Subject: Arc-welding robot, long-reach version

Hello,

We make welding equipment and sell it through dealers to small and medium fabrication shops. They ask for a floor-mounted six-axis robot for MIG/MAG welding of frames and pipework. We expect 400 a year. It is a middle-priced product: cost matters, but not ahead of reliability.

It must carry 6 kg at the tool flange, torch and collision sensor included, and reach 2,000 mm from the column's axis to the wrist centre. The three main axes should do at least 140°/s and the wrist axes 300°/s. It should repeat within ±0.1 mm, swing 150° to either side, and turn the torch one full turn without a restart. It also carries our wire feeder (15 kg with fittings) and a full wire spool with its hub (20 kg). A shorter sister is likely later and should share most parts.

Given interfaces:
- Floor: four M16 anchors on a 350 mm square.
- Tool: 45 H7 register, six M4 on a 56 mm circle, one 4 mm pin.
- Spool: 270 mm diameter, up to 103 mm wide, bore 50.5 to 53 mm.
- Torch cable: 20 mm thick, with 26 mm end nuts.
- Our cabinet with 220 V servo drives and our power source (350 A at 60% duty) stand beside the robot.

Customers complain most about torch cables that snag on fixtures. They also want to change that cable without opening any drive. Expect spatter, fumes and grinding dust. Dealers lift the robot in with a 500 kg shop crane. EN ISO 10218-1 applies; we want the three main axes to have stops that hold if a drive runs away at full speed with the rated load.

We have a machine shop, sheet-metal work, welding and a paint line. Our usual suppliers cover castings in all common metals, forgings, extrusions, mouldings, gears and standard drive parts.

Regards

The designer's answer:

## What the arm has to hold

The hardest static case is the arm stretched out level. I estimate 29 kg for the lower arm, 49 kg for the elbow with a 15 kg feeder, 17 kg for the forearm and 12 kg for wrist and load. They act 0.38, 0.76, 1.4 and 1.9 m from the shoulder axis J2: 94.9 kg m, or 931 N m.

The reach is 235 mm from J1 to J2, 760 mm of lower arm, and √(980² + 220²) = 1,004 mm from elbow to wrist. That makes 1,999 mm, with the elbow 77° from square in a range of ±80°.

## Layout

| Question | Chosen | Alternative | Why it loses |
|---|---|---|---|
| Torch cable | through J4 and J6 | outside the forearm | it would wrap round the wrist over J6's 440° |
| J2 | motor and reducer alone | with a gas-spring balancer | 931 N m is within the reducer's 1,078 |
| Lines past J1 | solid reducer, lines round it | hollow reducer | the motor would leave the axis and need another gear pair |
| J5 and J6 motors | in the fork | at the elbow, with nested shafts | 1.2 kg moved back saves only about 8 N m at J2, and adds long shafts |
| Main links | sand castings | steel weldments | 400 a year pay for patterns; weldments need jigs and straightening for every piece |

The forearm is a fork and a separate 224 mm extension tube. The shorter sister takes a shorter tube with the same ends.

## Torque, axis by axis

| Axis | Needed, N m | Rated, N m | Drive | Speed, °/s |
|---|---|---|---|---|
| J1 | acceleration only | 1,078 | 3 kW, cycloidal 111:1 | 162 |
| J2 | 931 | 1,078 | 3 kW, cycloidal 111:1 | 162 |
| J3 | 241 | 412 | 1.5 kW, cycloidal 105:1 | 170 |
| J4 | 17 | 76 | 400 W, belt 2:1, strain wave 50:1 | 330 |
| J5 | 17 | 17.9 | 100 W, strain wave 80:1 | 360 |
| J6 | 3, with the load 50 mm off its axis | 14 | 100 W, 67.5:1 in all | 500 |

The reducers limit J1 to J3; the J2 motor alone would give 14.3 × 111 × 0.8 = 1,270 N m. J5 is the tightest axis. With the load's centre 70 mm in front of the flange and 50 mm off its axis it needs 60 N × 0.216 m = 13 N m, plus about 3.7 N m for the wrist itself: 7% below its rating. J4 has torque to spare because its size follows from its bore.

## A free way for the torch cable

The J4 reducer has a 52 mm bore. Inside it stands a steel guide tube of 47 mm bore, and inside that an insulating tube, 33 mm outside and 30 mm inside. The 7 mm gap between them takes the 6 mm leads of the two wrist motors. The 26 mm end nuts pass the 30 mm tube, and the wrist's 37 mm liner.

Under the fork, a pan of 1 mm sheet steel keeps fixtures off the cable; four screws release it. The cable is 457 mm long from its tube to the liner when the wrist is straight. At a right angle the shortest way is 313 + 113 = 426 mm, and the 31 mm to spare can sag by √(3 × 313 × 31 / 8) = 60 mm. With half the cable's thickness that makes 70 mm, and the pan's floor lies 75 mm below the forearm's line. At the full 130° the shortest way is 389 mm and the same sum gives 99 mm: the cable would press on the pan, so a deeper pan or a guide for the bow must be worked out. The pan starts 170 mm behind the wrist centre, where the sensor passes it at about 35 mm in the sharpest bend. In front of it the cable lies open between the cheeks.

An open J6 axis leaves no room for a motor on it. A belt therefore drives a cross shaft through the left trunnion. A mitre pair turns the drive down to a pinion 40 mm beside the axis, and its 20 teeth drive 60 round the liner.

At J1, ten lines lie in two flat bands that roll round the pedestal. Their bend radius is 67.5 mm, 7.9 times the thickest line; the lines are rated for 7.5. Three 16 mm² lines carry the welding current there. At 60% duty, 350 A heats like 271 A, or 5.6 A/mm². A 70 mm² lead runs on outside the lower arm to the feeder.

## Stops for a runaway

A peg under the turret meets a steel bar on the base. The bar is 40 mm wide and yields at 225 × 25 × 40² / 4 / 60 mm = 37.5 kN. A runaway motor still pushes: three times its rated torque is 3,810 N m at the axis, which takes 17 kN at the peg's 222 mm radius. I estimate 700 J at full speed and reach; the 20 kN left stop that in about 35 mm, and the bent bar is then replaced. A 30 mm bar would yield at 21 kN, and with 4 kN left it would fold away.

At 37.5 kN the walls of the slot in the base hold the bar with about 105 MPa, so its screws only keep it down. The peg bends to 280 MPa, and C45 yields at 305. Its seat is 28 mm deep and takes about 230 MPa, where the turret's iron yields at 250. All this takes the bar at its least yield point, 225 MPa. S235 can well reach 300, and the bar then pushes with 50 kN: about 370 MPa in the peg and 310 MPa in its seat. Both would yield, so the peg must become thicker and its seat deeper before release. They must be checked after a crash, and a test must show that they still hold.

Polyurethane blocks stop J2 and J3. The forward J2 block holds about 96 cm³ of rubber, good for 430 J at 40% crush, against an estimated 445 J with the drive already cut. It will crush slightly further. With the motor still pushing at three times its rated torque, this block meets some 975 J, the rear one 615 J against the 520 J it can take, and each J3 block 260 J against 125 J. All four need more rubber, three of them over twice as much. Wider ones push harder in step, so the cast lugs on both sides of them must be stronger too, and the anchors are loaded harder.

The rear J2 block is the hard case for the base. With the drive cut, an estimated 55 kN at 290 mm gives 16 kN m for a few hundredths of a second, about 32 kN on one anchor across the 495 mm diagonal. In service, J2's peak torque and the arm's weight give 2.9 kN m, or 5.9 kN.

## Materials and processes

| Pieces | Material | Process | What it asks of the shape |
|---|---|---|---|
| Base | cast iron | sand cast, milled | 1.2° draft, 3 mm stock on machined faces |
| Turret | ductile iron | sand cast, milled | three cores; seats reached from four sides |
| Lower arm, elbow, extension tube, fork, wrist body, covers | A356, T6 | sand cast, machined | chills or risers at heavy lugs |
| Trunnion, pinion cartridge, liner, tool flange, stop peg, J4 load ring, fork washers | C45 | turned | round forms, any holes drilled afterwards |
| Cross shaft, pinion, J6 gear | 42CrMo4 | turned, ground; teeth hobbed and hardened | ground journals and gear bore |
| J2 and J3 load rings | C45 | laser cut | flat |
| Lids, motor plates, shelf, spool bracket, cable pan | S235 | laser cut; bracket and pan bent | flat blanks |
| Drive tube; guide tube | 6061; stainless 304 | turned; sawn | round and straight, from tube stock |
| Torch tube; fork bush; gaskets | phenolic laminate; EPDM; foam | sawn; laser cut | plain sections |

Iron below J2 costs little in torque, because it doesn't swing with the arm. Above J2, aluminium keeps the load within the reducer's rating. The lower arm stands 156 mm beside the forearm's line, so 78 kg twist it with about 119 N m. It is therefore a closed, cored box with walls of 8 to 10 mm, thickened up to 20 mm round both mouths.

Bare screw heads would sink into A356. Steel rings lie under the screws at J2, J3 and J4, and conical washers under those of the fork.

The shelf is 8 mm plate: 150 N at 90 mm bends it to 8 MPa. The spool bracket is 10 mm plate: 200 N at 94 mm gives 23 MPa over a 50 mm width.

Motors, reducers, belts, bearings, seals, buffers, feeder, sensor and torch are bought.

## Assembly and service

The turret goes on the base with its J1 reducer, bolted from below. The J2 drive, the lower arm and the elbow with its drives follow. Next come the extension tube, the fork, and the wrist between its cheeks. The wiring is drawn in before the lids close on their gaskets and the pan closes the fork, and the feeder and spool go on last.

To change the torch cable, the fitter takes off the sensor, sets the wrist straight and draws the cable out. Belts are tightened by sliding their motors. The encoder battery has its own hatch. Three M12 threads round the centre of mass take lifting eyes.

## Check against the brief

| Target | Verdict |
|---|---|
| 6 kg | met on static torque, with the load's centre up to 70 mm in front of the flange and 50 mm off its axis; J5's margin of 7% hangs on an estimate, so the wrist must be weighed and the torch cable's pull measured |
| 2,000 mm reach | met to the nearest 10 mm: 1,999 |
| 140 and 300°/s | met for short moves: 162 and 330 at the slowest axes; to lift their worst load at top speed, J2 needs 3.3 kW from a 3 kW motor and J5 about 150 W from a 100 W one |
| ±0.1 mm | to be tested |
| 150° swing; one torch turn | met: ±165°; 440° |
| Feeder and spool weight | met on static stress: 8 and 23 MPa, where S235 yields at 235 |
| Floor, tool and spool interfaces; 220 V | met: 18 mm holes on a 350 mm square; 45 H7, six M4 on 56 mm and a 4 mm pin hole; 50 mm spindle, threaded for spools up to 103 mm wide; 220 V motors |
| Shorter sister | met in layout: shorter extension and torch tubes |
| Snagging | partly met: the cable is enclosed at J4 and J6 and covered under the fork, but open between the cheeks, from 170 mm behind the wrist centre; a flexible cover there isn't in the model yet |
| Cable change | met: the 26 mm nuts pass bores of 30 and 37 mm, with all drives shut |
| 350 A at 60% | to be tested: heating of the J1 lines |
| Dust and spatter | to be tested; drives and lidded boxes are closed, but a 2 mm gap between base and turret stays open and needs a lip seal |
| 500 kg crane | met: 285 kg estimated; heavy castings may add some tens of kilograms |
| Runaway stops | not met: the J1 bar holds a motor that still pushes, by calculation, but all J2 and J3 blocks are too small for one; to be tested once changed, with the J1 peg and its seat, the anchors and the bearings of J1, J2 and J4 |
| EN ISO 10218-1 | to be tested, together with the cabinet |
| Middle price | not costed; needs suppliers' quotes |
| Reliability | not shown: the life of reducers, belts and flexing lines must be worked out |

Three more weak spots stay open. The welding lead is exposed along the lower arm and needs a guard. The wire conduit needs about 1.9 m for the whole range, so it will hang in a bow; the model has only about 0.8 m of it, and no support yet. The J1 stop bar serves for one crash only, and the buyer must be asked whether that will do.

I have yet to put the resized J2 and J3 blocks with their stronger lugs, and the thicker J1 peg with its deeper seat, into the model that follows. They hold up its release.

design.py (build123d, millimetres) builds the pieces and their assembly, and ends with product, the parts list, where each made piece names the folder of its shop programs. Its other words: bodies: what moves as one, the first standing still; joins: how the copies of a body hold; joints: a tree, each at 0 in the pose drawn; couples: gears, screws, belts and cables; cables: drawn only; order: each copy with the way it comes from, and how far; show: about six seconds of the product at work; stands: false if it is held, hung or bolted down; mounted: what a wall, door or bench holds; slings: cloth or cord fast to two bodies; yearly: how many are made in a year; spec: the ratings, loads, sizes and flows of such a product; drives: what moves each axis; tools: tool points with their payload; unit: two parts of one bought reducer or screw. Part 1 of 5:

FILE: design.py
"""Six-axis arc-welding robot: 6 kg, 2000 mm reach, hollow wrist, with feeder, spool and torch."""

import functools
import math
from typing import NamedTuple

from build123d import *


# ---------------------------------------------------------------- axes
SHOULDER_X, SHOULDER_Z = -235, 520
ARM_LENGTH, ARM_LEAN = 760, 40.5  # J2 to J3, leaning back from upright
ELBOW_RISE = 220  # J3 to the J4 line
FOREARM = 980  # from above J3 to the wrist centre
WRIST_BEND = 87  # J5, down from the forearm's line
ELBOW_X = SHOULDER_X + ARM_LENGTH * math.sin(math.radians(ARM_LEAN))
ELBOW_Z = SHOULDER_Z + ARM_LENGTH * math.cos(math.radians(ARM_LEAN))
J2_RANGE, J3_RANGE = (ARM_LEAN - 80, ARM_LEAN + 150), (-ARM_LEAN - 80, 80 - ARM_LEAN)
OVERRUN = 1  # degrees from the end of these ranges to their buffers

# ---------------------------------------------------------------- shop sizes
DRAFT = math.tan(math.radians(1.2))
STOCK = 3  # left on cast faces that are machined
LEAD_IN = 0.5
PITCH = {3: 0.5, 4: 0.7, 5: 0.8, 6: 1.0, 8: 1.25, 10: 1.5, 12: 1.75, 16: 1.5}  # M16 is a gland thread
CLEAR = {3: 3.4, 4: 4.5, 5: 5.5, 6: 6.6, 8: 9, 10: 11, 12: 13.5}
CAP_HEAD = {3: (5.5, 2.5), 4: (7, 3), 5: (8.5, 4), 6: (10, 5), 8: (13, 6), 10: (16, 8), 12: (18, 10)}  # ISO 4762: head, key
CENTRE = ((0, 0),)
DOWEL_GRIP, DOWEL_PLAY = 0.01, 0.02  # a dowel is pressed into one piece and slides in the other
GASKET, GASKET_GAP = 2, 1.4  # closed-cell EPDM under the lid of each cable box, as cut and as squeezed
NOTCH = (12, 6, 2.5)  # a zero notch across an edge: a 6 mm blade lies in both of a pair when their axis is at zero


# ---------------------------------------------------------------- sketching and forming
def facing(way, x=0, y=0, z=0):
    """A plane at (x, y, z) that looks along way. Its own x is the piece's x, or y if it looks along x."""
    normal = Vector(*(float(way[0] + "1") * (way[1] == axis) for axis in "XYZ"))
    return Plane((x, y, z), x_dir=(0, 1, 0) if way[1] == "X" else (1, 0, 0), z_dir=normal)


def back(plane, depth=0):
    """The plane that looks the other way, depth behind this one."""
    return Plane(plane.origin - plane.z_dir * depth, x_dir=plane.x_dir, z_dir=-plane.z_dir)


def polar(radius, angle):
    return radius * math.cos(math.radians(angle)), radius * math.sin(math.radians(angle))


def ring(pcd, count, start=0):
    return [polar(pcd / 2, start + 360 * k / count) for k in range(count)]


def grid(across, high, x=0, y=0):
    return [(x + i * across / 2, y + j * high / 2) for i, j in ((1, 1), (-1, 1), (-1, -1), (1, -1))]


def flipped(spots):
    """The same spots, seen from the other side."""
    return [(x, -y) for x, y in spots]


def corners(*points):
    """Wheels (x, y, r) that round the corners (x, y, r) of an anticlockwise polygon; r < 0 in a hollow corner."""
    wheels = []
    for k, (x, y, r) in enumerate(points):
        u, v = ((Vector(*points[j % len(points)][:2]) - Vector(x, y)).normalized() for j in (k - 1, k + 1))
        centre = Vector(x, y) + (u + v) * (r / u.cross(v).length)
        wheels.append((centre.X, centre.Y, r if v.cross(u).Z > 0 else -r))
    return wheels


def oblong(x0, x1, y0, y1, r):
    return corners((x0, y0, r), (x1, y0, r), (x1, y1, r), (x0, y1, r))


def tangents(wheels):
    """The straight runs of a line laid anticlockwise round wheels (x, y, r); it passes inside those with r < 0."""
    runs = []
    for (x0, y0, r0), (x1, y1, r1) in zip(wheels, [*wheels[1:], wheels[0]]):
        heading = math.atan2(y1 - y0, x1 - x0) + math.asin((r0 - r1) / math.hypot(x1 - x0, y1 - y0))
        out = Vector(math.sin(heading), -math.cos(heading))
        runs.append((Vector(x0, y0) + out * r0, Vector(x1, y1) + out * r1))
    return runs


def grown(wheels, by, least=1):
    """The outline moved outward; no outer corner gets sharper than least, and no hollow one than 0.5."""
    if len(wheels) == 1:
        return [(*wheels[0][:2], wheels[0][2] + by)]
    ways, moved = [(b - a).normalized() for a, b in tangents(wheels)], []
    for k, (x, y, r) in enumerate(wheels):
        radius = max(r + by, least) if r > 0 else min(r + by, -0.5)
        both = ways[k - 1] + ways[k]
        shift = Vector(both.Y, -both.X) * ((r + by - radius) / (1 + ways[k - 1].dot(ways[k]))) if radius != r + by else Vector()
        moved.append((x + shift.X, y + shift.Y, radius))
    return moved


def outline(wheels):
    """A closed wire of lines and arcs round the wheels."""
    if len(wheels) == 1:
        return Wire.make_circle(wheels[0][2], Plane((*wheels[0][:2], 0)))
    runs, edges = tangents(wheels), []
    for (a, b), (c, _) in zip(runs, [*runs[1:], runs[0]]):
        edges += [Edge.make_line(a, b), Edge.make_tangent_arc(b, (b - a).normalized(), c)]
    return Wire(edges)


def prism(plane, wheels, height):
    return Solid.extrude(plane * Face(outline(wheels)), plane.z_dir * height)


def stack(plane, wheels, *levels):
    """A solid through the outline at each (height, growth) above the plane."""
    return Solid.make_loft([plane.offset(height) * outline(grown(wheels, by)) for height, by in levels], ruled=True)


def drafted(plane, wheels, low, high, edge=0, parting=0, draft=DRAFT):
    """The outline drawn from low to high, tapering away from the parting, with its free edges rounded."""
    heights = sorted({low, high, min(max(parting, low), high)})
    wheels = grown(wheels, 0, edge + 0.6 + draft * max(abs(h - parting) for h in heights))
    solid = stack(plane, wheels, *((h, -abs(h - parting) * draft) for h in heights))
    ends = [h for h in (low, high) if abs(h - parting) > min(abs(k - parting) for k in heights)]
    rims = [e for e in solid.edges() if any(all(abs(plane.to_local_coords(e @ t).Z - h) < 1e-4 for t in (0, 0.5)) for h in ends)]
    return solid.fillet(edge, rims) if edge else solid


def across(wheels, y0, y1, edge=0, parting=0, draft=DRAFT):
    """A drafted body from y0 to y1, on an outline in x and z."""
    return drafted(Plane.XZ, wheels, -y1, -y0, edge, -parting, draft)


def turned(profile, plane=Plane.XY):
    """A solid of revolution about the plane's z, from (diameter, z) or (diameter, z, corner radius)."""
    with BuildPart() as body:
        with BuildSketch(Plane.XZ) as half:
            Polygon(*[(p[0] / 2, p[1]) for p in profile], align=None)
            for d, z, r in (p for p in profile if len(p) == 3):
                fillet(half.vertices().sort_by_distance((d / 2, z, 0))[0], r)
        revolve(axis=Axis.Z)
    return plane * body.part.solid()


def rod(d, z0, z1, plane=Plane.XY, at=(0, 0)):
    return Solid.make_cylinder(d / 2, abs(z1 - z0), plane.shift_origin(plane.from_local_coords(at)).offset(min(z0, z1)))


def sleeve(bore, d, z0, z1, plane=Plane.XY):
    return turned([(bore, z0), (d, z0), (d, z1), (bore, z1)], plane)


def block(x0, x1, y0, y1, z0, z1):
    return Solid.make_box(x1 - x0, y1 - y0, z1 - z0, Plane((x0, y0, z0)))


def places(plane, spots=CENTRE):
    return [plane.location * Pos(x, y) for x, y in spots]


# ---------------------------------------------------------------- machined features
class Cut(NamedTuple):
    """A machined feature below a plane that looks out of the metal, at each of its spots.
    face: stock up to depth above the plane comes off, within size = (x, y), or round between size = [inner, outer]; a spigot is finished at the inner size.
    bore, seat: round and flat-bottomed; a seat is finished to H7 and has a lead-in; core: the hole that is there before.
    back face: a round face about a bore of diameter core, which the cutter reaches through that bore.
    pocket: size = (x, y, corner radius). drill, ream: plain holes. tap: size M, threaded to depth. clear: as far above the plane."""

    kind: str
    on: Plane
    size: object
    depth: float
    spots: object = CENTRE
    core: float = 0
    clear: float = 0


def drilled(cut):
    """Diameter and depth of the drilled hole; it lies under a thread or a reamed bore."""
    if cut.kind == "tap":
        return round(cut.size - PITCH[cut.size], 1), cut.depth + 2.5 * PITCH[cut.size]
    return (round(cut.size - (0.2 if cut.size < 13 else 0.5), 1), cut.depth + 0.52) if cut.kind == "ream" else (cut.size, cut.depth)


def cutter(cut):
    """The room that a feature takes, about its own spot."""
    size, depth, top = cut.size, cut.depth, cut.clear + 0.5
    if cut.kind == "back face":
        return rod(size, 0, depth)
    if cut.kind in ("face", "spigot"):
        return sleeve(*size, 0, depth) if isinstance(size, list) else block(-size[0] / 2, size[0] / 2, -size[1] / 2, size[1] / 2, 0, depth)
    if cut.kind == "pocket":
        return prism(Plane.XY.offset(-depth), oblong(-size[0] / 2, size[0] / 2, -size[1] / 2, size[1] / 2, size[2]), depth + top)
    if cut.kind == "seat":
        return turned([(0, top), (size + 2 * LEAD_IN, top), (size + 2 * LEAD_IN, 0), (size, -LEAD_IN), (size, -depth), (0, -depth)] if not cut.clear else [(0, top), (size, top), (size, -depth), (0, -depth)])
    if cut.kind in ("tap", "ream"):
        core, deep = drilled(cut)
        return turned([(0, top), (size, top), (size, -depth), (core, -depth), (core, -deep), (0, -deep - 0.3 * core)])
    return turned([(0, top), (size, top), (size, -depth), (0, -depth - 0.3 * size * (cut.kind != "bore"))])


def machine(cuts):
    """Takes the features out of the piece that is being built."""
    for cut in cuts.values():
        room = cutter(cut)
        add([place * room for place in places(cut.on, cut.spots)], mode=Mode.SUBTRACT)


def dowel_seat(plane, d, spot):
    """For half of a dowel that is twice as long as it is thick."""
    return Cut("ream", plane, d - DOWEL_GRIP, d, [spot])


def tapped(plane, size, depth, spots=CENTRE, pitch=None, male=False):
    """The threads of a bought unit."""
    return [{"male": male, "d": size, "pitch": pitch or PITCH[size], "from": list(plane.from_local_coords((x, y, 0))), "to": list(plane.from_local_coords((x, y, -depth)))} for x, y in spots]


def holes(plane, d, depth, spots=CENTRE):
    """Plain holes in a bought unit."""
    add([rod(d, -depth, 0, plane, spot) for spot in spots], mode=Mode.SUBTRACT)


# ---------------------------------------------------------------- catalogue sizes
class Servo(NamedTuple):
    """AC servo motor with brake and encoder: flange face at z = 0, shaft toward -z, plugs toward +x."""

    side: float
    pcd: float
    screw: int
    pilot: float
    flange: float
    body: float
    cap_d: float
    cap: float
    shaft_d: float
    shaft: float
    end_screw: int
    notch: float
    grams: int

    @property
    def bolts(self):
        return ring(self.pcd, 4, 45)


SERVO_180 = Servo(180, 200, 12, 114.3, 18, 176, 80, 56, 35, 55, 8, 31, 18000)  # 3 kW, 14.3 N m
SERVO_130 = Servo(130, 145, 8, 110, 14, 132, 78, 36, 22, 52, 6, 22, 8500)  # 1.5 kW, 6 N m
SERVO_60 = Servo(60, 70, 5, 50, 8, 132, 44, 28, 14, 30, 5, 10.5, 1800)  # 400 W, 1.27 N m
SERVO_40 = Servo(40, 46, 4, 30, 6, 88, 26, 24, 8, 25, 3, 8, 600)  # 100 W, 0.32 N m
SERVO_PILOT = 2.5


class Cycloid(NamedTuple):
    """Two-stage cycloidal reducer: output face at z = 0, input side toward +z."""

    d: float
    body: float
    pilot: float
    carrier: float
    flange: float
    length: float
    pcd: float
    case_screw: int
    out_radius: float
    out_angles: tuple
    out_screw: int
    crank: float
    gear: float
    hub: float
    seal: float
    motor: float
    ratio: int
    grams: int

    @property
    def case_bolts(self):
        return ring(self.pcd, 12, 15)

    @property
    def out_bolts(self):
        return [polar(self.out_radius, group + a) for group in (60, 180, 300) for a in self.out_angles]

    @property
    def dowel(self):
        return 20 - self.out_radius, 0


RV_110 = Cycloid(244, 206, 208, 176, 26, 90, 226, 12, 72, (-27, -9, 9, 27), 12, 39, 24, 48, 65, 128, 111, 17400)
RV_40 = Cycloid(190, 158, 160, 134, 24, 80, 175, 8, 52, (-22, 0, 22), 10, 30, 18, 32, 47, 113, 105, 9300)
RV_SEAT = 68  # output face to the case's mounting face
RV_RECESS = 3  # the carrier's pilot in its link
RV_GEAR_Z = (12, 26)
RV_THREAD, RV_DOWEL = 22, 10
DIAMOND_HEAD, DIAMOND_LAND, DIAMOND_ANGLE = 9.99, 2, 60  # the pilot centres a carrier, so its dowel is a diamond pin, set with its lands across the radius
SEAL_WIDTH, SEAL_GRIP = 7, 0.3  # a lip seal's rubber jacket is so much larger than its seat
BONDED = 1  # sealing washers under the screws of the input gears
O_CORD, O_GROOVE = 2, (2.7, 1.6)
FIT, PRESS, K5 = 0.03, 0.02, 0.005  # play of a pilot in its seat; interference of a bearing's outer ring, and of a k5 journal

BELT_PITCH, BELT_WIDTH, BELT_BACK, BELT_LINE = 3, 9, 1.2, 0.38  # HTD 3M
PULLEY_WIDTH = 16


def pulley_d(teeth):
    return teeth * BELT_PITCH / math.pi - 2 * BELT_LINE


# At full speed with the rated load, its weight counted over the stroke, the arm brings 445 J to the forward buffer of J2, 425 J to the rear one and 112 J to either of J3;
# the drives are cut by then, and the brakes take the rotors. The buffers stop it in 22, 13 and 11 mm, with at most 33, 55 and 19 kN.
# By finite elements these forces stress the lugs and blocks of arm and elbow to 125 MPa (A356-T6 yields at 165), and those of the turret to 150 (its iron yields at 250)
class Buffer(NamedTuple):
    """A block of 95 Shore A polyurethane on a steel sole, with two sunk M6 screws. Crushed by 40% it has taken 4.5 J a cm3, and pushes with 19 MPa."""

    length: float
    width: float
    height: float

    @property
    def screws(self):
        return [(-self.length / 4, 0), (self.length / 4, 0)]


FORWARD_BUFFER, REAR_BUFFER, ARM_BUFFER = Buffer(60, 32, 60), Buffer(90, 38, 40), Buffer(40, 30, 32)
BUFFER_SOLE, BUFFER_CORNER, BUFFER_EDGE = 4, 5, 108  # buffers and lugs end 2 short of the arm's inner face, which passes them


class Stop(NamedTuple):
    """A buffer of J2 or J3 on its seat. It ends at (x, y, z) of a frame, and looks along way (1 or -1) of its z; lean: the draft of a seat that is left as cast."""

    buffer: Buffer
    at: Location
    x: float
    y: float
    z: float
    way: int
    lean: float = DRAFT

    @property
    def seat(self):
        return Plane(self.at * Plane((self.x, self.y, self.z - self.way * self.buffer.height), x_dir=(1, 0, 0), z_dir=(0, self.lean, self.way)).location)

    @property
    def threads(self):
        return Cut("tap", self.seat, 6, 14, self.buffer.screws)

    def lug(self, wheels):
        """It is drawn from the parting to the buffer's edge, and ends at the seat."""
        return across(wheels, 0, BUFFER_EDGE, 2).split(self.seat, keep=Keep.BOTTOM)


# ================================================================ base
BASE_D, BASE_HEIGHT, BASE_WALL = 384, 158, 9
FLOOR_Z = 26  # the thick floor of the trough carries the tilting moment from the pedestal to the feet
FOOT_TIP, FOOT_WIDTH, FOOT_HEIGHT, FOOT_RIB = 279, 124, 24, 68
SOLE_Z, FOOT_PAD = 2, 168  # only the pads under the feet touch the floor
ANCHORS = grid(350, 350)  # 4 x M16 floor bolts
JACKS = grid(290, 404)
PEDESTAL_Z, PEDESTAL_D, PEDESTAL_PLATE = 150, 196, 25
BOX_X, BOX_HALF, BOX_TOP, BOX_STEP, BOX_LOW = 388, 110, 152, 292, 130
BOX_RAMP, BOX_BLEND, FOOT_BLEND, PLINTH = 30, 44, 30, 1.5  # the step's lean in degrees; the radii that run box and feet into the drum; the band round its foot
PLATE_Z = 76
PLATE_SCREWS = [*grid(196, 128), (0, 64), (0, -64)]
STOP_RADIUS = 222
STOP_X, STOP_WIDTH, STOP_HEIGHT, STOP_SINK = (192, 370), 40, 25, 10
STOP_SCREWS = [(316, 0), (354, 0)]
J1_ZERO = (-201, -30)  # the notches of the base's block and the turret's rim
# The J1 lines lie side by side in two bands, one each way round the pedestal. Each band runs along the floor, rolls up through a radius of 8 line diameters, and comes back under the turret.
# Its end clamps are screwed on from the rear, through the base's window and the turret's rear box; it is drawn out through that window with the turret in place
LOOP_RADIUS, LOOP_PITCH, LOOP_Z, LOOP_ANGLE, LINE_D = 146, 9.5, (35, 170), 125, 8.5
LOOP_BEND = (LOOP_Z[1] - LOOP_Z[0]) / 2
BAND_SIZE, CLAMP_SIZE, CLAMP_ANGLE = (55, 12), (60, 16, 17), 27
EAR_X, EAR_Y, EAR_RISE, EAR_T = 128, 64, 24, 6  # the ear of an end clamp, and the boss that it is screwed to
CLAMP_SEATS = [facing("+X", EAR_X, 0, z + EAR_RISE) for z in LOOP_Z]
CLAMP_SPOTS = [(side * EAR_Y, 0) for side in (-1, 1)]
GREASE_Z = 52  # of the line from the nipple on the box to the underside of the J1 reducer
J1_FACE = facing("+Z", z=PEDESTAL_Z - RV_RECESS)
BASE_REAR = facing("+X", BOX_X, 0, PLATE_Z)
STOP_BED = facing("+Z", z=BOX_LOW + 2)
GREASE_UNION, GREASE_NIPPLE = back(J1_FACE, PEDESTAL_PLATE + STOCK), facing("+Y", 340, BOX_HALF + 3 - (GREASE_Z - 10) * DRAFT, GREASE_Z)
base_cuts = {
    "jacking holes": Cut("tap", facing("+Z", z=FOOT_HEIGHT), 10, FOOT_HEIGHT + 4, JACKS),
    "anchor holes": Cut("drill", facing("+Z", z=FOOT_HEIGHT), 18, FOOT_HEIGHT + 5, ANCHORS),
    "right feet": Cut("face", facing("-Z", y=FOOT_PAD), (130, 130), STOCK + 1, [(FOOT_PAD, 0), (-FOOT_PAD, 0)]),
    "left feet": Cut("face", facing("-Z", y=-FOOT_PAD), (130, 130), STOCK + 1, [(FOOT_PAD, 0), (-FOOT_PAD, 0)]),
    "screw seats": Cut("face", back(J1_FACE, PEDESTAL_PLATE), [122, 166], STOCK + 1),
    "pedestal": Cut("face", facing("+Z", z=PEDESTAL_Z), [0, 212], STOCK + 1),
    "carrier seat": Cut("seat", facing("+Z", z=PEDESTAL_Z), RV_110.carrier, RV_RECESS),
    "carrier screws": Cut("drill", J1_FACE, CLEAR[12], PEDESTAL_PLATE + 2, RV_110.out_bolts),
    "carrier dowel": dowel_seat(J1_FACE, RV_DOWEL, RV_110.dowel),
    "stop slot": Cut("pocket", facing("+Z", STOP_X[1] - 46, 0, BOX_TOP), (106, STOP_WIDTH + 0.1, 6.5), BOX_TOP - STOP_BED.origin.Z),
    "stop screws": Cut("tap", STOP_BED, 8, 18, STOP_SCREWS),
    "zero notch": Cut("pocket", facing("+Z", *J1_ZERO, BASE_HEIGHT), NOTCH, 8),
    "clamp screws": Cut("tap", CLAMP_SEATS[0], 8, 12, CLAMP_SPOTS),
    "grease inlet": Cut("tap", GREASE_UNION, 10, PEDESTAL_PLATE + STOCK + 3),
    "grease line hole": Cut("drill", facing("+X", PEDESTAL_D / 2 + 12, 0, GREASE_Z), 10, 24),
    "grease nipple": Cut("tap", GREASE_NIPPLE, 10, 16),
    "rear face": Cut("face", BASE_REAR, (240, 170), 2 * STOCK + 1),
    "plate screws": Cut("tap", BASE_REAR, 5, 10, PLATE_SCREWS),
}


def clamp_bosses(seat, length):
    return [prism(seat.offset(-length), oblong(y - 12, y + 12, -10, 12, 3), length) for y, _ in CLAMP_SPOTS]


def drum():
    return turned([(0, SOLE_Z), (BASE_D, SOLE_Z), (BASE_D - 12, BASE_HEIGHT, 2), (0, BASE_HEIGHT)])


def drum_blends(half, radius, top):
    """Hollow curves that run both sides of a block along x, of this half width, into the drum."""
    sections = []
    for z in (SOLE_Z, top):
        r, y = BASE_D / 2 - 0.4 - 6 * (z - SOLE_Z) / (BASE_HEIGHT - SOLE_Z), half - (z - SOLE_Z) * DRAFT
        x = math.sqrt((r + radius) ** 2 - (y + radius) ** 2)
        on_drum, on_side = Vector(x, y + radius) * (r / (r + radius)), Vector(x, y)
        sections.append(Plane.XY.offset(z) * Wire([Edge.make_tangent_arc(on_side, (-1, 0), on_drum), *Wire.make_polygon([on_drum, on_drum * 0.9, (x, y - 20), on_side], close=False).edges()]))
    blend = Solid.make_loft(sections, ruled=True)
    return [blend, blend.mirror(Plane.XZ)]


@functools.cache
def base_form():
    """The base as its pattern shapes it: drum on its plinth, four ribbed feet, the connector box and the zero block. Parted at its sole."""
    with BuildPart() as form:
        add([drum(), drafted(Plane.XY, [(0, 0, BASE_D / 2 + PLINTH)], SOLE_Z, FOOT_HEIGHT - 2, 1, SOLE_Z)])
        add(drum_blends(BOX_HALF + 1.6, BOX_BLEND, BOX_LOW - 4))
        half = FOOT_WIDTH / 2
        with PolarLocations(0, 4, 45):
            add(drafted(Plane.XY, corners((150, -half, 3), (250, -half, 14), (FOOT_TIP, 12 - half, 8), (FOOT_TIP, half - 12, 8), (250, half, 14), (150, half, 3)), SOLE_Z, FOOT_HEIGHT, 2, SOLE_Z))
            add(drum_blends(half - 0.5, FOOT_BLEND, FOOT_HEIGHT - 3))
            add(drafted(Plane.XY, oblong(204, FOOT_TIP - 3, 10 - half, half - 10, 16), -STOCK, SOLE_Z, parting=SOLE_Z))
            for y in (6 - half, half - 6):
                rib = drafted(Plane.XY, oblong(160, 248, y - 4.8, y + 4.8, 2), FOOT_HEIGHT - 4, FOOT_RIB + 12, parting=FOOT_HEIGHT - 4)
                add(rib.split(Plane((246, 0, FOOT_HEIGHT), z_dir=(FOOT_HEIGHT - FOOT_RIB, 0, -68))))
        add(drafted(Plane.XY, oblong(120, BOX_X - 12, -BOX_HALF - 2, BOX_HALF + 2, 5), SOLE_Z, BOX_LOW, 4, SOLE_Z))
        ramp = Plane((BOX_STEP, 0, BOX_TOP), z_dir=(-polar(1, BOX_RAMP)[0], 0, polar(1, BOX_RAMP)[1]))
        raised = drafted(Plane.XY, oblong(BOX_STEP - 30, BOX_X + 5.5, -BOX_HALF - 3, BOX_HALF + 3, 6), SOLE_Z, BOX_TOP, 5, SOLE_Z)
        add(raised.split(ramp, keep=Keep.BOTTOM))
        add(drafted(Plane.XY, oblong(J1_ZERO[0] - 1, 8 - BASE_D / 2 + 5, J1_ZERO[1] - 14, J1_ZERO[1] + 14, 2), SOLE_Z, BASE_HEIGHT, parting=SOLE_Z))
    return form.part


@functools.cache
def base_cores():
    """The cable trough round the pedestal and its two clamp bosses, with the room in the connector box, the pedestal's hollow, and the undercut of the zero block."""
    trough = turned([(0, PEDESTAL_Z + STOCK), (PEDESTAL_D, PEDESTAL_Z + STOCK, 2), (PEDESTAL_D + 30, FLOOR_Z, 6), (BASE_D - 2 * BASE_WALL - 4, FLOOR_Z, 6), (BASE_D - 12 - 2 * BASE_WALL, BASE_HEIGHT), (BASE_D - 16 - 2 * BASE_WALL, BASE_HEIGHT + 30), (0, BASE_HEIGHT + 30)])
    end, inner, floor = BOX_X - 16, BOX_HALF - BASE_WALL, SOLE_Z + BASE_WALL + 1
    side = corners((140, FLOOR_Z + 1, 4), (200, FLOOR_Z + 1, 20), (260, floor, 20), (end, floor, 4), (end, BOX_LOW - 12, 4), (140, BOX_LOW - 12, 4))
    keel = across(corners((BOX_STEP - 30, BOX_LOW - 11, 1), (BOX_STEP, 104, 10), (end + 1, 104, 1), (end + 1, BOX_LOW - 11, 1)), -28, 28, draft=0)  # under the stop
    room = across(side, -inner, inner, 3, draft=0) - keel + prism(facing("+X", end - 5), oblong(-90, 90, 20, BOX_LOW - 14, 10), 30)
    tail = drafted(Plane.XY, oblong(BOX_X + 2, BOX_X + 50, -95, 95, 2), SOLE_Z, BOX_LOW - 8, parting=SOLE_Z)
    undercut = drafted(Plane.XY, oblong(J1_ZERO[0] - 30, -170, J1_ZERO[1] - 22, J1_ZERO[1] + 22, 2), SOLE_Z, BASE_HEIGHT - 20, parting=SOLE_Z) - Pos(-0.6, 0, 0) * drum()
    roof = GREASE_UNION.origin.Z
    return [trough + room + tail - clamp_bosses(CLAMP_SEATS[0], 50), turned([(0, -STOCK - 30), (194, -STOCK - 30), (200, SOLE_Z), (172, roof, 3), (0, roof)]), undercut]


def make_base():
    with BuildPart() as base:
        add(base_form())
        add(base_cores(), mode=Mode.SUBTRACT)
        machine(base_cuts)
    return base.part


# ================================================================ turret
RIM_D, RIM_Z, RIM_TOP = 406, 160, 198
DOME_D, DOME_Z = 388, 265
RING_D, RING_Y = 264, (-50, 45)
MOTOR_POCKET_D, POCKET_FLOOR = 242, 412
STRUT_FOOT = (-163, 121, 190)  # x, half width, z
WELL_HALF, WEB, WEB_TOP, WEB_END, MOTOR_PAD = 94, 11, 470, (130, 312), 164
SIDE_BOX_Y = 204
SIDE_BOX = corners((-118, 292, 8), (-60, 204, 8), (176, 172, 8), (176, 306, 12), (112, 390, 12), (-10, 398, 12), (-118, 348, 10))
SIDE_SCREWS = [(round(x), round(z)) for x, z, _ in grown(SIDE_BOX, -11)]
REAR_BOX = (178, 286, 100, 168, 285)  # x from, x to, half width, z from, z to
REAR_SCREWS, BOX_HOLES = [*grid(180, 98), *ring(180, 2), *ring(98, 2, 90)], grid(78, 54, 234, 236)
REAR_ROOM = (83, 44.5, 8)  # half width, half height and corner of the opening under its lid
PAD_Y = -108
PAD_HOLES = [(-93, 316), (-32, 316), (29, 316), (-64, 283), (-2, 283)]
PAD_BOSS = [(20, 280)]
MOTOR_HOLES, MOTOR_HOLE_D = [(152, y) for y in (-54, -18, 18, 54)], 25  # each lead passes with its plug for the branch block on
BRACKET_SCREWS = [(106, 316), (90, 284)]
ARM_Y = 110  # the lower arm's inner face
J2_FACE = facing("-Y", SHOULDER_X, ARM_Y + RV_RECESS, SHOULDER_Z)
J1_MOTOR, J2_MOTOR = J1_FACE.offset(RV_110.motor), J2_FACE.offset(RV_110.motor)
WELL_FLOOR = J1_MOTOR.origin.Z - 4
PEG_SEAT = facing("-Z", -STOP_RADIUS, 0, RIM_Z)
ROOF_TOP, ROOF_FOOT = (Vector(p.X, 0, p.Y) for p in tangents(SIDE_BOX)[5])  # the side box's sloping roof, where the arm's cable sleeve leaves
ROOF = Plane((ROOF_TOP + ROOF_FOOT) / 2, x_dir=(0, 1, 0), z_dir=(ROOF_TOP - ROOF_FOOT).cross(Vector(0, 1, 0)))
SLEEVE_OUT = Plane(ROOF.location * Rot(0, math.degrees(math.atan(DRAFT)), 0) * Pos(160, 14, 0) * Rot(0, 0, -25))  # its y points forward and outward, away from the arm
FLANGE_SCREWS, SLEEVE_HOLE = [(-28, 0), (28, 0)], 40  # the plugs of the arm's harnesses pass this hole
TURRET_REAR = facing("+X", REAR_BOX[1], 0, (REAR_BOX[3] + REAR_BOX[4]) / 2)
SIDE_FACE = facing("+Y", y=SIDE_BOX_Y)
PAD_FACE = facing("-Y", y=PAD_Y)
# Each reducer is greased from its output side, and the old grease leaves by a high port on its motor's side
J1_OUTLET, J2_OUTLET = facing("-X", -139, 0, 244), Plane(Pos(SHOULDER_X, 16, SHOULDER_Z) * Rot(0, 60, 0) * Pos(0, 0, RING_D / 2 - 0.5))
# three M12 threads round the centre of mass take the lifting eyes
LIFTING = [Plane(Pos(SHOULDER_X, 2, SHOULDER_Z) * Rot(0, 30, 0) * Pos(0, 0, RING_D / 2)), facing("+Z", 78, 178, 389), facing("+Z", 218, -84, REAR_BOX[4])]
TERMINAL_PAD, TERMINAL_HOLES = facing("+Y", 108, 114, 298), [(-18, 0), (18, 0)]  # in the side box, where the three welding lines of J1 join the arm's lead
TURRET_EARTH = facing("+X", 136, 0, 224)
J2_ZERO = (151, -8)  # in the arm's x and z: an 8 mm pin passes both lugs when the arm stands upright
J2_BLOCK, BLOCK_Y = (130, 192, -32, 16), ARM_Y - 34  # the arm's zeroing block, which also meets the forward buffer: x from, x to, z from, z to
J2_STOPS = [Stop(REAR_BUFFER, Location(), 55, 131, 426, 1, 0),
            Stop(FORWARD_BUFFER, Pos(SHOULDER_X, 0, SHOULDER_Z) * Rot(0, ARM_LEAN - 90 - J2_RANGE[1] - OVERRUN, 0), sum(J2_BLOCK[:2]) / 2, BUFFER_EDGE - FORWARD_BUFFER.width / 2, J2_BLOCK[3], -1)]
FORWARD_LUG = corners((-272, 315, 3), (-226, 289, 6), (-196, 343, 12), (-104, 300, 3), (-104, 322, 3), (-234, 383, 3))  # with its gusset to the side box
PEG_D, PEG_DEPTH = 25, 28


def grease_room(rv, face):
    """A cast recess behind a reducer, which thins the wall between it and its motor."""
    inner, outer, z = rv.seal + 16, rv.pilot - 32, rv.length
    return turned([(inner - 2, z - 6), (outer + 2, z - 6), (outer, z + 14, 4), (inner, z + 14, 4)], face)


def reducer_cuts(name, rv, face, servo, margin):
    """Seats and threads for a cycloidal reducer on one side of a wall, and for its motor on the other. The case's face is margin wider than the case."""
    seat, motor = back(face, -RV_SEAT), face.offset(rv.motor)
    floor = seat.offset(RV_SEAT - rv.length - 0.1)
    return {
        f"{name} case face": Cut("face", seat, [rv.pilot - 20, rv.d + margin], STOCK + 3),
        f"{name} case seat": Cut("seat", seat, rv.pilot, rv.length - RV_SEAT + 0.1, core=rv.pilot - 28),
        f"{name} seal boss": Cut("bore", floor.offset(STOCK), rv.seal + 20, STOCK),
        f"{name} seal seat": Cut("seat", floor, rv.seal, SEAL_WIDTH),
        f"{name} shaft way": Cut("bore", floor.offset(-SEAL_WIDTH), rv.hub + 6, rv.motor - rv.length - SEAL_WIDTH - SERVO_PILOT),
        f"{name} case screws": Cut("tap", seat, rv.case_screw, rv.case_screw + 10, rv.case_bolts),
        f"{name} motor face": Cut("pocket", motor.offset(STOCK + 2), (servo.side + 3, servo.side + 3, round(servo.side * 0.135)), STOCK + 2),
        f"{name} motor seat": Cut("seat", motor, servo.pilot, SERVO_PILOT + 1),
        f"{name} motor screws": Cut("tap", motor, servo.screw, 20, servo.bolts),
    }


turret_cuts = {
    **reducer_cuts("J1", RV_110, J1_FACE, SERVO_180, 6),
    "J1 motor face": Cut("face", J1_MOTOR, (MOTOR_PAD + 6, MOTOR_PAD + 6), STOCK + 1),
    **reducer_cuts("J2", RV_110, J2_FACE, SERVO_180, 26),
    "peg seat": Cut("face", PEG_SEAT, (70, 56), 2 * STOCK),
    "peg hole": Cut("seat", PEG_SEAT, PEG_D, PEG_DEPTH + 2),
    "J1 zero notch": Cut("pocket", facing("-Z", *J1_ZERO, RIM_Z), NOTCH, 11),
    "clamp screws": Cut("tap", CLAMP_SEATS[1], 8, 12, CLAMP_SPOTS),
    "side face": Cut("face", facing("+Y", 29, SIDE_BOX_Y, 285), (296, 228), STOCK + 1),
    "side screws": Cut("tap", SIDE_FACE, 5, 12, flipped(SIDE_SCREWS)),
    "terminal screws": Cut("tap", TERMINAL_PAD, 5, 12, TERMINAL_HOLES),
    "pad": Cut("face", facing("-Y", 10, PAD_Y, 300), (236, 66), STOCK + 1),
    "pad holes": Cut("tap", PAD_FACE, 8, 7, PAD_HOLES),
    "pad boss face": Cut("bore", PAD_FACE, 18, 1.5, PAD_BOSS),
    "pad boss thread": Cut("tap", PAD_FACE, 8, 7, PAD_BOSS),
    "bracket screws": Cut("tap", PAD_FACE, 8, 17, BRACKET_SCREWS),
    "left box holes": Cut("tap", facing("-Y", y=-REAR_BOX[2]), 4, 7, BOX_HOLES),
    "right box holes": Cut("tap", facing("+Y", y=REAR_BOX[2]), 4, 7, flipped(BOX_HOLES)),
    "rear face": Cut("face", TURRET_REAR, (204, 124), STOCK + 1),
    "lid screws": Cut("tap", TURRET_REAR, 4, 9, REAR_SCREWS),
    "sleeve hole": Cut("bore", SLEEVE_OUT, SLEEVE_HOLE, 18),
    "sleeve screws": Cut("tap", SLEEVE_OUT, 5, 16, FLANGE_SCREWS),
    "motor cable holes": Cut("drill", facing("+Z", z=REAR_BOX[4]), MOTOR_HOLE_D, 30, MOTOR_HOLES),
    "zeroing hole": Cut("ream", facing("+Y", SHOULDER_X - J2_ZERO[1], 32, SHOULDER_Z + J2_ZERO[0]), 8, 36),
    "lug holes": Cut("drill", facing("+Y", SHOULDER_X - J2_ZERO[1], 32, SHOULDER_Z + J2_ZERO[0]), 4, 36, [(-15, 0), (15, 0)]),
    **{f"{name} grease way": Cut("drill", port, 6, 56) for name, port in (("J1", J1_OUTLET), ("J2", J2_OUTLET))},
    **{f"{name} grease outlet": Cut("tap", port, 10, 13, clear=0.5) for name, port in (("J1", J1_OUTLET), ("J2", J2_OUTLET))},
    **{f"lifting thread {k}": Cut("tap", plane, 12, 22) for k, plane in enumerate(LIFTING, 1)},
    "buffer seat": Cut("pocket", J2_STOPS[0].seat.offset(10), (REAR_BUFFER.length + 4, REAR_BUFFER.width + 4, 6.5), 10),
    **{f"buffer threads {k}": stop.threads for k, stop in enumerate(J2_STOPS, 1)},
    "earth thread": Cut("tap", TURRET_EARTH, 5, 9),
}


def rear_box():
    """It runs on past the lid's face as the print of its core."""
    return across(oblong(REAR_BOX[0] - 2, REAR_BOX[1] + 40, REAR_BOX[3] - 2, REAR_BOX[4] + 2, 5), -REAR_BOX[2], REAR_BOX[2], 3)


@functools.cache
def turret_form():
    """The turret as its pattern shapes it, parted on the arm's plane."""
    x, z = SHOULDER_X, SHOULDER_Z
    with BuildPart() as form:
        add(turned([(0, RIM_Z - 3), (300, RIM_Z - 3), (RIM_D, RIM_Z + 3, 2), (RIM_D, RIM_TOP - 2, 2), (DOME_D, RIM_TOP + 1, 2), (DOME_D, DOME_Z - 3, 22), (0, DOME_Z + 9)]))
        # shoulder ring on its flared strut
        add(across([(x, z, RING_D / 2), (-315, POCKET_FLOOR - 2, 8), (-108, POCKET_FLOOR - 12, 8)], RING_Y[0], RING_Y[1] + STOCK, 2))
        foot_x, foot_half, foot_z = STRUT_FOOT
        sections = [corners((front, 0, 400), (front + 5, -half, 5), (-80, -half, 5), (-80, half, 5), (front + 5, half, 5)) for front, half in ((foot_x - 8, foot_half), (-325, 51))]
        add(Solid.make_loft([Plane.XY.offset(h) * outline(s) for h, s in zip((foot_z, POCKET_FLOOR - 4), sections)], ruled=True))
        # walls round the J1 motor, with the pad for the spool bracket
        add(across(corners((-110, 240, 4), (130, 240, 4), (*WEB_END, 10), (-92, WEB_TOP, 6), (-110, WEB_TOP, 4)), -WELL_HALF - WEB, WELL_HALF + WEB, 3))
        add(across(oblong(-103, 124, 250, 330, 5), PAD_Y - STOCK, 0, 1))
        add(across(SIDE_BOX, 0, SIDE_BOX_Y + STOCK))
        add(rear_box())
        add(across(oblong(60, REAR_BOX[0] + 20, 176, REAR_BOX[4] - 3, 5), -84, REAR_BOX[2] - 1, 3))
        # lugs of the stop peg, the forward buffer of J2 and the zeroing pin
        add(across(oblong(-STOP_RADIUS - 26, -190, RIM_Z - STOCK, RIM_TOP - 2, 4), -26, 26, 3))
        add(J2_STOPS[1].lug(FORWARD_LUG))
        add(across(oblong(x - 18, x + 34, z + 120, z + 167, 3), 0, 32, 2))
        # pocket of the J2 motor, and the rough seat of its reducer
        pocket = [(x, z, MOTOR_POCKET_D / 2), (-303, POCKET_FLOOR + 8, 8), (-123, POCKET_FLOOR + 8, 8)]
        add(across(pocket, -60, J2_MOTOR.origin.Y - STOCK, parting=-60), mode=Mode.SUBTRACT)
        add(across([(x, z, RV_110.pilot / 2 - STOCK)], 26, 60, parting=60), mode=Mode.SUBTRACT)
        add(across([(x, z, RING_D / 2 + 5)], RING_Y[1] + STOCK, 80, parting=80), mode=Mode.SUBTRACT)
        add(grease_room(RV_110, J2_FACE), mode=Mode.SUBTRACT)
    return form.part


@functools.cache
def turret_cores():
    """The room under the dome with both cable boxes, the well of the J1 motor, and the pocket in the strut."""
    seat = J1_FACE.origin.Z + RV_SEAT - STOCK
    with BuildPart() as under:
        add(turned([(0, RIM_Z - 40), (350, RIM_Z - 30), (364, RIM_Z - 1), (364, 184, 4), (254, 184, 4), (254, seat), (202, seat), (202, seat + 22), (0, seat + 22)]))
        add(grease_room(RV_110, J1_FACE))
        add(turned([(272, 180), (363, 180), (363, DOME_Z - 12, 12), (272, DOME_Z - 10, 6)]) & block(-128, 200, -200, 200, 170, 300))
        add(across(grown(SIDE_BOX, -16), WELL_HALF + WEB + 1, SIDE_BOX_Y + 30, parting=WELL_HALF + WEB + 1) - rod(270, 100, 280))
        add(drafted(facing("+X"), oblong(-76, 76, 183, 262, 8), 138, REAR_BOX[0] + 14, parting=138, draft=0.001))
        half, high, corner = REAR_ROOM
        add(prism(back(TURRET_REAR, -STOCK - 1), oblong(-half, half, -high, high, corner), REAR_BOX[1] - REAR_BOX[0] - 5))
        add(rear_box().split(TURRET_REAR.offset(STOCK)))
        # bosses of the cable clamps, the welding terminal and the lifting threads of both boxes, and the thick roof under the rear buffer
        add([*(boss - rod(250, RIM_Z, DOME_Z) for boss in clamp_bosses(CLAMP_SEATS[1], 26)), *(rod(28, -34, 0, plane) for plane in LIFTING[1:])], mode=Mode.SUBTRACT)
        add(prism(back(TERMINAL_PAD), oblong(-32, 32, -18, 18, 4), 12), mode=Mode.SUBTRACT)
        add(across(corners((-8, 390, 2), (14, 360, 8), (124, 360, 2), (110, 390, 2)), WELL_HALF, SIDE_BOX_Y - 10, 3, draft=0), mode=Mode.SUBTRACT)
    well = across(oblong(-97, REAR_BOX[0] + 1, WELL_FLOOR, WEB_TOP + 30, 4), -WELL_HALF, WELL_HALF, 3)
    well -= drafted(Plane.XY, oblong(-MOTOR_PAD / 2, MOTOR_PAD / 2, -MOTOR_PAD / 2, MOTOR_PAD / 2, 12), WELL_FLOOR - 1, J1_MOTOR.origin.Z + STOCK, parting=WELL_FLOOR - 1)
    levels = ((RIM_TOP + 4, -222, -141, 106), (250, -253, -139, 89), (286, -276, -111, 76.5), (POCKET_FLOOR - 16, -345, -111, 38))  # z, front, rear, half width
    pocket = Solid.make_loft([Plane.XY.offset(z) * outline(corners((front, 0, 200), (front + 6, -half, 5), (rear, -half, 5), (rear, half, 5), (front + 6, half, 5))) for z, front, rear, half in levels], ruled=True)
    return [under.part, well, pocket]


def make_turret():
    with BuildPart() as turret:
        add(turret_form())
        for core in turret_cores():
            add(core, mode=Mode.SUBTRACT)
        machine(turret_cuts)
    return turret.part


# ================================================================ lower arm: x from J2 to J3, z toward the front
ARM_PARTING, ARM_HUB_Y, ARM_BACK_Y, ARM_BEVEL, ARM_WALL = 152, 157, 203, 38, 9
ARM = [(0, 0, 108), (370, 1262, 1400), (ARM_LENGTH, -6, 80), (608, 232, -200), (320, 582, -550)]
ARM_MOUTHS = ((20, 128), (735, 640))  # where each slanted end leaves the hub, and where it reaches the back
ARM_PLATE, LOAD_RING = 20, 5  # a steel ring spreads the preload of each carrier's screws over the aluminium
ARM_THROAT = 20  # the wall round both mouths, where the closed beam hands its twist to the hubs
ARM_MIDDLE = corners((160, -25, 20), (480, -190, 20), (612, -35, 20), (500, 90, 20), (270, 120, 20))  # where the wall is thin; it is thick where it meets the rear buffer
ARM_BACK_HOLES = [(150, -20), (614, -32)]
ARM_CLIPS, CLIP_REACH = [(205, -78), (410, -88), (610, -70)], 18
ARM_J2, ARM_J3 = (facing("-Y", x, ARM_Y + RV_RECESS) for x in (0, ARM_LENGTH))
ARM_BACK = facing("+Y", y=ARM_BACK_Y)
ARM_PORTS = [(0, 0), (ARM_LENGTH, 0)]  # the grease inlets of J2 and J3
J3_ZERO_RADIUS = 120  # of the pin's holes in the arm and in the elbow
J3_ZERO = Vector(ARM_LENGTH, 0) + Vector(polar(J3_ZERO_RADIUS, 190.5))
J3_BLOCK = (48, 28)  # the elbow's zeroing block, which also meets the rear buffer
J3_BOSS = corners((624, 2, 14), (664, 2, 14), (664, 32, 3), (624, 32, 3))  # its flat meets the front one
J3_BOSS_FLAT, J3_BOSS_Y = J3_BOSS[2][1] + J3_BOSS[2][2], BUFFER_EDGE - ARM_BUFFER.width
ARM_PADS, ARM_PAD_Y = [(100, 205, -60, 50), (606, 690, -60, 50)], 128  # the inner wall is thick under these blocks
J2_BLOCK_FACE, ZERO_BLOCK = facing("-Y", J2_ZERO[0], BLOCK_Y, J2_ZERO[1]), facing("-Y", J3_ZERO.X, BLOCK_Y, J3_ZERO.Y)


def load_ring_size(rv):
    return 2 * rv.out_radius - 2 * rv.out_screw - 4, 2 * rv.out_radius + 2 * rv.out_screw


arm_cuts = {
    "shoulder face": Cut("face", facing("-Y", 0, ARM_Y), [0, 204], STOCK + 1),
    "elbow face": Cut("face", facing("-Y", ARM_LENGTH, ARM_Y), [0, 164], STOCK + 1),
    "shoulder seat": Cut("seat", facing("-Y", 0, ARM_Y), RV_110.carrier, RV_RECESS),
    "elbow seat": Cut("seat", facing("-Y", ARM_LENGTH, ARM_Y), RV_40.carrier, RV_RECESS),
    "shoulder screws": Cut("drill", ARM_J2, CLEAR[12], ARM_PLATE + 4, RV_110.out_bolts),
    "elbow screws": Cut("drill", ARM_J3, CLEAR[10], ARM_PLATE + 4, RV_40.out_bolts),
    "grease ports": Cut("tap", ARM_J2, 10, ARM_PLATE + STOCK + 4, ARM_PORTS),
    "shoulder dowel": dowel_seat(ARM_J2, RV_DOWEL, RV_110.dowel),
    "elbow dowel": dowel_seat(ARM_J3, RV_DOWEL, RV_40.dowel),
    "shoulder zeroing hole": Cut("ream", J2_BLOCK_FACE, 8, 14),
    "shoulder block holes": Cut("drill", J2_BLOCK_FACE, 6, 14, [(0, -14), (0, 14)]),
    "elbow zeroing hole": Cut("ream", ZERO_BLOCK, 8, 14),
    "block holes": Cut("drill", ZERO_BLOCK, 6, 14, [(-14, 0), (14, 0)]),
    "vent hole": Cut("drill", facing("-Y", 463, ARM_Y, -61), 5, ARM_WALL + 2),
    "shoulder ring seat": Cut("face", back(ARM_J2, ARM_PLATE), [load_ring_size(RV_110)[0] - 2, load_ring_size(RV_110)[1] + 2], STOCK + 1),
    "elbow ring seat": Cut("face", back(ARM_J3, ARM_PLATE), [load_ring_size(RV_40)[0] - 2, load_ring_size(RV_40)[1] + 2], STOCK + 1),
    "back holes": Cut("drill", ARM_BACK, CLEAR[5], ARM_THROAT + 2, flipped(ARM_BACK_HOLES)),
    "clip screws": Cut("tap", ARM_BACK, 5, 12, flipped([(x, z + CLIP_REACH) for x, z in ARM_CLIPS])),
}


def arm_shell(inset, *heights):
    """The arm's six-sided body, less inset, between the heights."""
    bevel = ARM_BEVEL / (ARM_BACK_Y - ARM_PARTING)
    return stack(Plane.XZ, ARM, *((-y, -inset - (ARM_PARTING - y) * DRAFT if y <= ARM_PARTING else -inset - (y - ARM_PARTING) * bevel) for y in heights))


@functools.cache
def arm_form():
    """A bowed six-sided beam, cut off aslant over both hubs. Parted at its widest line."""
    with BuildPart() as form:
        add(arm_shell(0, ARM_Y + 0.5, ARM_PARTING, ARM_BACK_Y))
        fillet([e for e in form.edges() if abs((e @ 0.5).Y - ARM_PARTING) > 1 and abs((e @ 0).Y - (e @ 1).Y) < 0.1], 3)
        with BuildSketch(Plane.XY):
            for (hub, top), end in zip(ARM_MOUTHS, (-150, ARM_LENGTH + 150)):
                Polygon((end, ARM_HUB_Y), (hub, ARM_HUB_Y), (top, ARM_BACK_Y), (top, ARM_BACK_Y + 9), (end, ARM_BACK_Y + 9), align=None)
        extrude(amount=200, both=True, mode=Mode.SUBTRACT)
        for x, d in ((0, 200), (ARM_LENGTH, 142)):
            add(across([(x, 0, d / 2)], ARM_Y - STOCK, ARM_Y + 2, parting=ARM_Y + 2))
        # zeroing blocks, and a boss beside the elbow's
        add(across(corners(*((x, z, 4) for x, z in grid(*J3_BLOCK, J3_ZERO.X, J3_ZERO.Y))), BLOCK_Y, ARM_Y + 2, 2, ARM_Y + 2))
        add(across(oblong(*J2_BLOCK, 4), BLOCK_Y, ARM_Y + 2, 2, ARM_Y + 2))
        add(across(J3_BOSS, J3_BOSS_Y, ARM_Y + 2, 2, ARM_Y + 2))
    return form.part


@functools.cache
def arm_cores():
    """The cable way through the beam. It narrows to a thick-walled throat at each mouth, and opens over both hubs, which keep a thick floor."""
    floor = ARM_Y + RV_RECESS + ARM_PLATE + STOCK
    with BuildPart() as room:
        add(arm_shell(ARM_WALL + 1, ARM_Y + ARM_WALL, ARM_PARTING, ARM_BACK_Y - ARM_WALL))
        add(stack(Plane.XZ, ARM_MIDDLE, (-ARM_Y, 0), (ARM_THROAT - ARM_BACK_Y, 0), (-ARM_BACK_Y, -66)), mode=Mode.INTERSECT)
        add(arm_shell(ARM_THROAT, ARM_Y + ARM_WALL, ARM_PARTING, ARM_BACK_Y - ARM_THROAT))
        for x, z, r in (ARM[0], ARM[2]):
            add(stack(Plane.XZ, [(x, 0, r + 5)], (-floor, 0), (-ARM_Y, 26)), mode=Mode.SUBTRACT)
            add(across([(x, z, r - ARM_WALL)], floor, ARM_BACK_Y - 6, parting=ARM_BACK_Y))
        add([stack(Plane.XZ, oblong(*pad, 10), (-ARM_PAD_Y, 0), (-ARM_Y, 24)) for pad in ARM_PADS], mode=Mode.SUBTRACT)
        # blunt lips where the back ends at each mouth
        for x0, x1 in ((0, ARM_MOUTHS[0][1] - 18), (ARM_MOUTHS[1][1] + 16, ARM_LENGTH)):
            add(arm_shell(ARM_THROAT, ARM_PARTING, ARM_BACK_Y - ARM_THROAT - 1, ARM_BACK_Y - 6) & block(x0, x1, ARM_BACK_Y - ARM_THROAT - 2, ARM_BACK_Y, -300, 300))
    return [room.part]


def make_lower_arm():
    with BuildPart() as arm:
        add(arm_form())
        add(arm_cores(), mode=Mode.SUBTRACT)
        machine(arm_cuts)
    return arm.part


# ================================================================ elbow housing: origin on J3
BARREL_D, BARREL_X, BARREL_END = 160, (-293, -46), -13
ELBOW_HALF, ELBOW_RING_D = 45, 196
ELBOW_PLATE = [(-248, 160, 6), (-222, 103, 8), (0, 0, ELBOW_RING_D / 2), (54, 92, 6), (-60, 96, -3), (-70, 170, 5)]
SHELF_Z = 103
J4_OFFSET, J4_MOTOR_X, CASE_HALF, CASE_END = -113, -93, 45, -151
JUNCTION = (-226, -70, -92, 88, 172)  # x from, x to, y, z from, z to
JUNCTION_SCREWS = grid(142, 72)

JUNCTION_MOUTH, JUNCTION_DEPTH = oblong(JUNCTION[0] + 12, JUNCTION[1] - 32, JUNCTION[3] + 12, JUNCTION[4] - 12, 6), 72  # left as cast, it clears the plug-in block all round and widens inward
SHELF_SCREWS = grid(50, 56, 25, 0)  # behind the belt cover, where a driver reaches them
SW32_D, SW32_BODY, SW32_PCD, SW32_SEAT, SW32_OUT, SW32_OUT_PCD, SW32_SHAFT, SW32_BORE = 142, 118, 131, 25, 100, 80, 60, 52
SW32_SCREWS, SW32_THREAD = ring(SW32_OUT_PCD, 12, 15), 18
DRIVE_BEARING = (65, 85, 10)  # 6813
DRIVE_BEARING_X = -88
COVER4_ANGLES, COVER4_EARS = (20, 80, 144, 216, 280, 340), [(J4_OFFSET - 27, 37), (J4_OFFSET - 27, -37)]
COVER4_SCREWS = [polar(73, a) for a in COVER4_ANGLES] + COVER4_EARS
J3_FACE = facing("-Y", y=ARM_Y + RV_RECESS)
J3_MOTOR = J3_FACE.offset(RV_40.motor)
BARREL_FRONT, BARREL_REAR = facing("-X", BARREL_X[0], 0, ELBOW_RISE), facing("+X", BARREL_X[1], 0, ELBOW_RISE)
J4_MOTOR = facing("-X", J4_MOTOR_X, J4_OFFSET, ELBOW_RISE)
J4_WALL = 7
JUNCTION_FACE = facing("-Y", (JUNCTION[0] + JUNCTION[1]) / 2, JUNCTION[2], (JUNCTION[3] + JUNCTION[4]) / 2)
SLEEVE_IN = facing("+Y", -121, 76, 178)
SHELF_PAD = facing("+Z", z=SHELF_Z)
BELT_WALL = facing("+X", DRIVE_BEARING_X, 0, ELBOW_RISE)
WRIST_SOCKETS = [polar(54, a) for a in (270, 240)]  # the leads of J5 and J6 unplug here, so the J4 belt comes off
LEAD_POST, ELBOW_EARTH = (Plane(BELT_WALL.offset(STOCK).location * Pos(*polar(55, a))) for a in (335, 305))  # the post of their clip, and the earth lug
J3_OUTLET = facing("+X", ELBOW_RING_D / 2 - 0.5, 25)  # of the old grease
ELBOW_ZERO = Plane(facing("+Y", y=30).location * Pos(*polar(J3_ZERO_RADIUS, 93)))
J3_STOPS = [Stop(ARM_BUFFER, Rot(0, ARM_LEAN - 90 + end - way * OVERRUN, 0), -117, BUFFER_EDGE - ARM_BUFFER.width / 2, z, way) for end, z, way in zip(J3_RANGE, (J3_ZERO.Y - J3_BLOCK[1] / 2, J3_BOSS_FLAT), (1, -1))]
J3_LUGS = [corners((106, 42, 3), (151, 35, 3), (151, 72, 6), (84, 96, 6), (50, 96, 3)), corners((-151, 38, 3), (-101, 46, 3), (-101, 146, 3), (-168, 146, 3))]
J3_RAMP = Plane((0, BUFFER_EDGE, 72), z_dir=(0, 1, 0.56))  # the front lug runs out into the barrel
J4_ZERO = [(BARREL_D / 2, 0)]
elbow_cuts = {
    **reducer_cuts("J3", RV_40, J3_FACE, SERVO_130, 8),
    "zeroing hole": Cut("ream", ELBOW_ZERO, 8, 34),
    "lug holes": Cut("drill", ELBOW_ZERO, 4, 34, [(-13, 0), (13, 0)]),
    "pocket boss face": Cut("bore", J3_MOTOR.offset(STOCK), 14, 1.5, [(4, 76)]),
    "pocket hole": Cut("drill", J3_MOTOR.offset(STOCK), 8, 8, [(4, 76)]),
    "through hole": Cut("drill", J3_MOTOR.offset(STOCK), 8, ELBOW_HALF + 2 * STOCK + 2, [(48, 76)]),
    "grease way": Cut("drill", J3_OUTLET, 6, 38),
    "grease outlet": Cut("tap", J3_OUTLET, 10, 13, clear=0.5),
    **{f"buffer threads {k}": stop.threads for k, stop in enumerate(J3_STOPS, 1)},
    "sleeve pad": Cut("pocket", SLEEVE_IN.offset(STOCK + 1), (88, 66, 9.5), STOCK + 1),
    "sleeve hole": Cut("bore", SLEEVE_IN, SLEEVE_HOLE, 44),
    "sleeve screws": Cut("tap", SLEEVE_IN, 5, 10, FLANGE_SCREWS),
    "junction face": Cut("face", JUNCTION_FACE, (170, 88), STOCK + 1, [(0, -0.5)]),
    "junction screws": Cut("tap", JUNCTION_FACE, 4, 9, JUNCTION_SCREWS),
    "front face": Cut("face", BARREL_FRONT, [110, 170], STOCK + 3),
    "J4 unit seat": Cut("seat", BARREL_FRONT, SW32_D, SW32_SEAT, core=SW32_BODY),
    "J4 unit screws": Cut("tap", BARREL_FRONT.offset(-SW32_SEAT), 5, 11, ring(SW32_PCD, 12, 15)),
    "J4 zero notch": Cut("pocket", BARREL_FRONT, NOTCH, 8, J4_ZERO),
    "rear face": Cut("face", facing("+X", BARREL_X[1], -34, ELBOW_RISE), (246, 172), STOCK + 3),
    "bearing face": Cut("face", BELT_WALL, [0, DRIVE_BEARING[1] + 7], STOCK + 1),
    "bearing seat": Cut("seat", BELT_WALL, DRIVE_BEARING[1] - PRESS, DRIVE_BEARING[2]),
    "drive tube way": Cut("bore", BELT_WALL.offset(-DRIVE_BEARING[2]), DRIVE_BEARING[1] - 7, 9),
    "wrist socket seats": Cut("bore", BELT_WALL.offset(STOCK), 23, STOCK, WRIST_SOCKETS, clear=3),
    "wrist socket threads": Cut("tap", BELT_WALL, 16, 19, WRIST_SOCKETS),
    "clip post thread": Cut("tap", LEAD_POST, 5, 10),
    "earth thread": Cut("tap", ELBOW_EARTH, 5, 9),
    "nut plate seat": Cut("pocket", back(J4_MOTOR, J4_WALL + STOCK), (66, 66, 7), STOCK, clear=38),
    "J4 motor way": Cut("bore", back(J4_MOTOR, J4_WALL), SERVO_60.pilot + 4, J4_WALL + 4),
    "J4 motor screws": Cut("drill", back(J4_MOTOR, J4_WALL), 8, J4_WALL + 4, SERVO_60.bolts),
    "J4 motor face": Cut("pocket", facing("-Y", J4_MOTOR_X - 12, CASE_END - 1, ELBOW_RISE), (24, 88, 9.5), J4_OFFSET - CASE_END + SERVO_60.side / 2 + 3),
    "cover screws": Cut("tap", BARREL_REAR, 4, 10, COVER4_SCREWS),
    "shelf pad": Cut("face", facing("+Z", 18, 0, SHELF_Z), (108, 114), STOCK + 2),
    "shelf screws": Cut("tap", SHELF_PAD, 8, 15, SHELF_SCREWS),
    "top bosses": Cut("tap", facing("+Z", z=ELBOW_RISE + 95), 8, 12, [(-141, 0), (-72, 0)], clear=1),
}
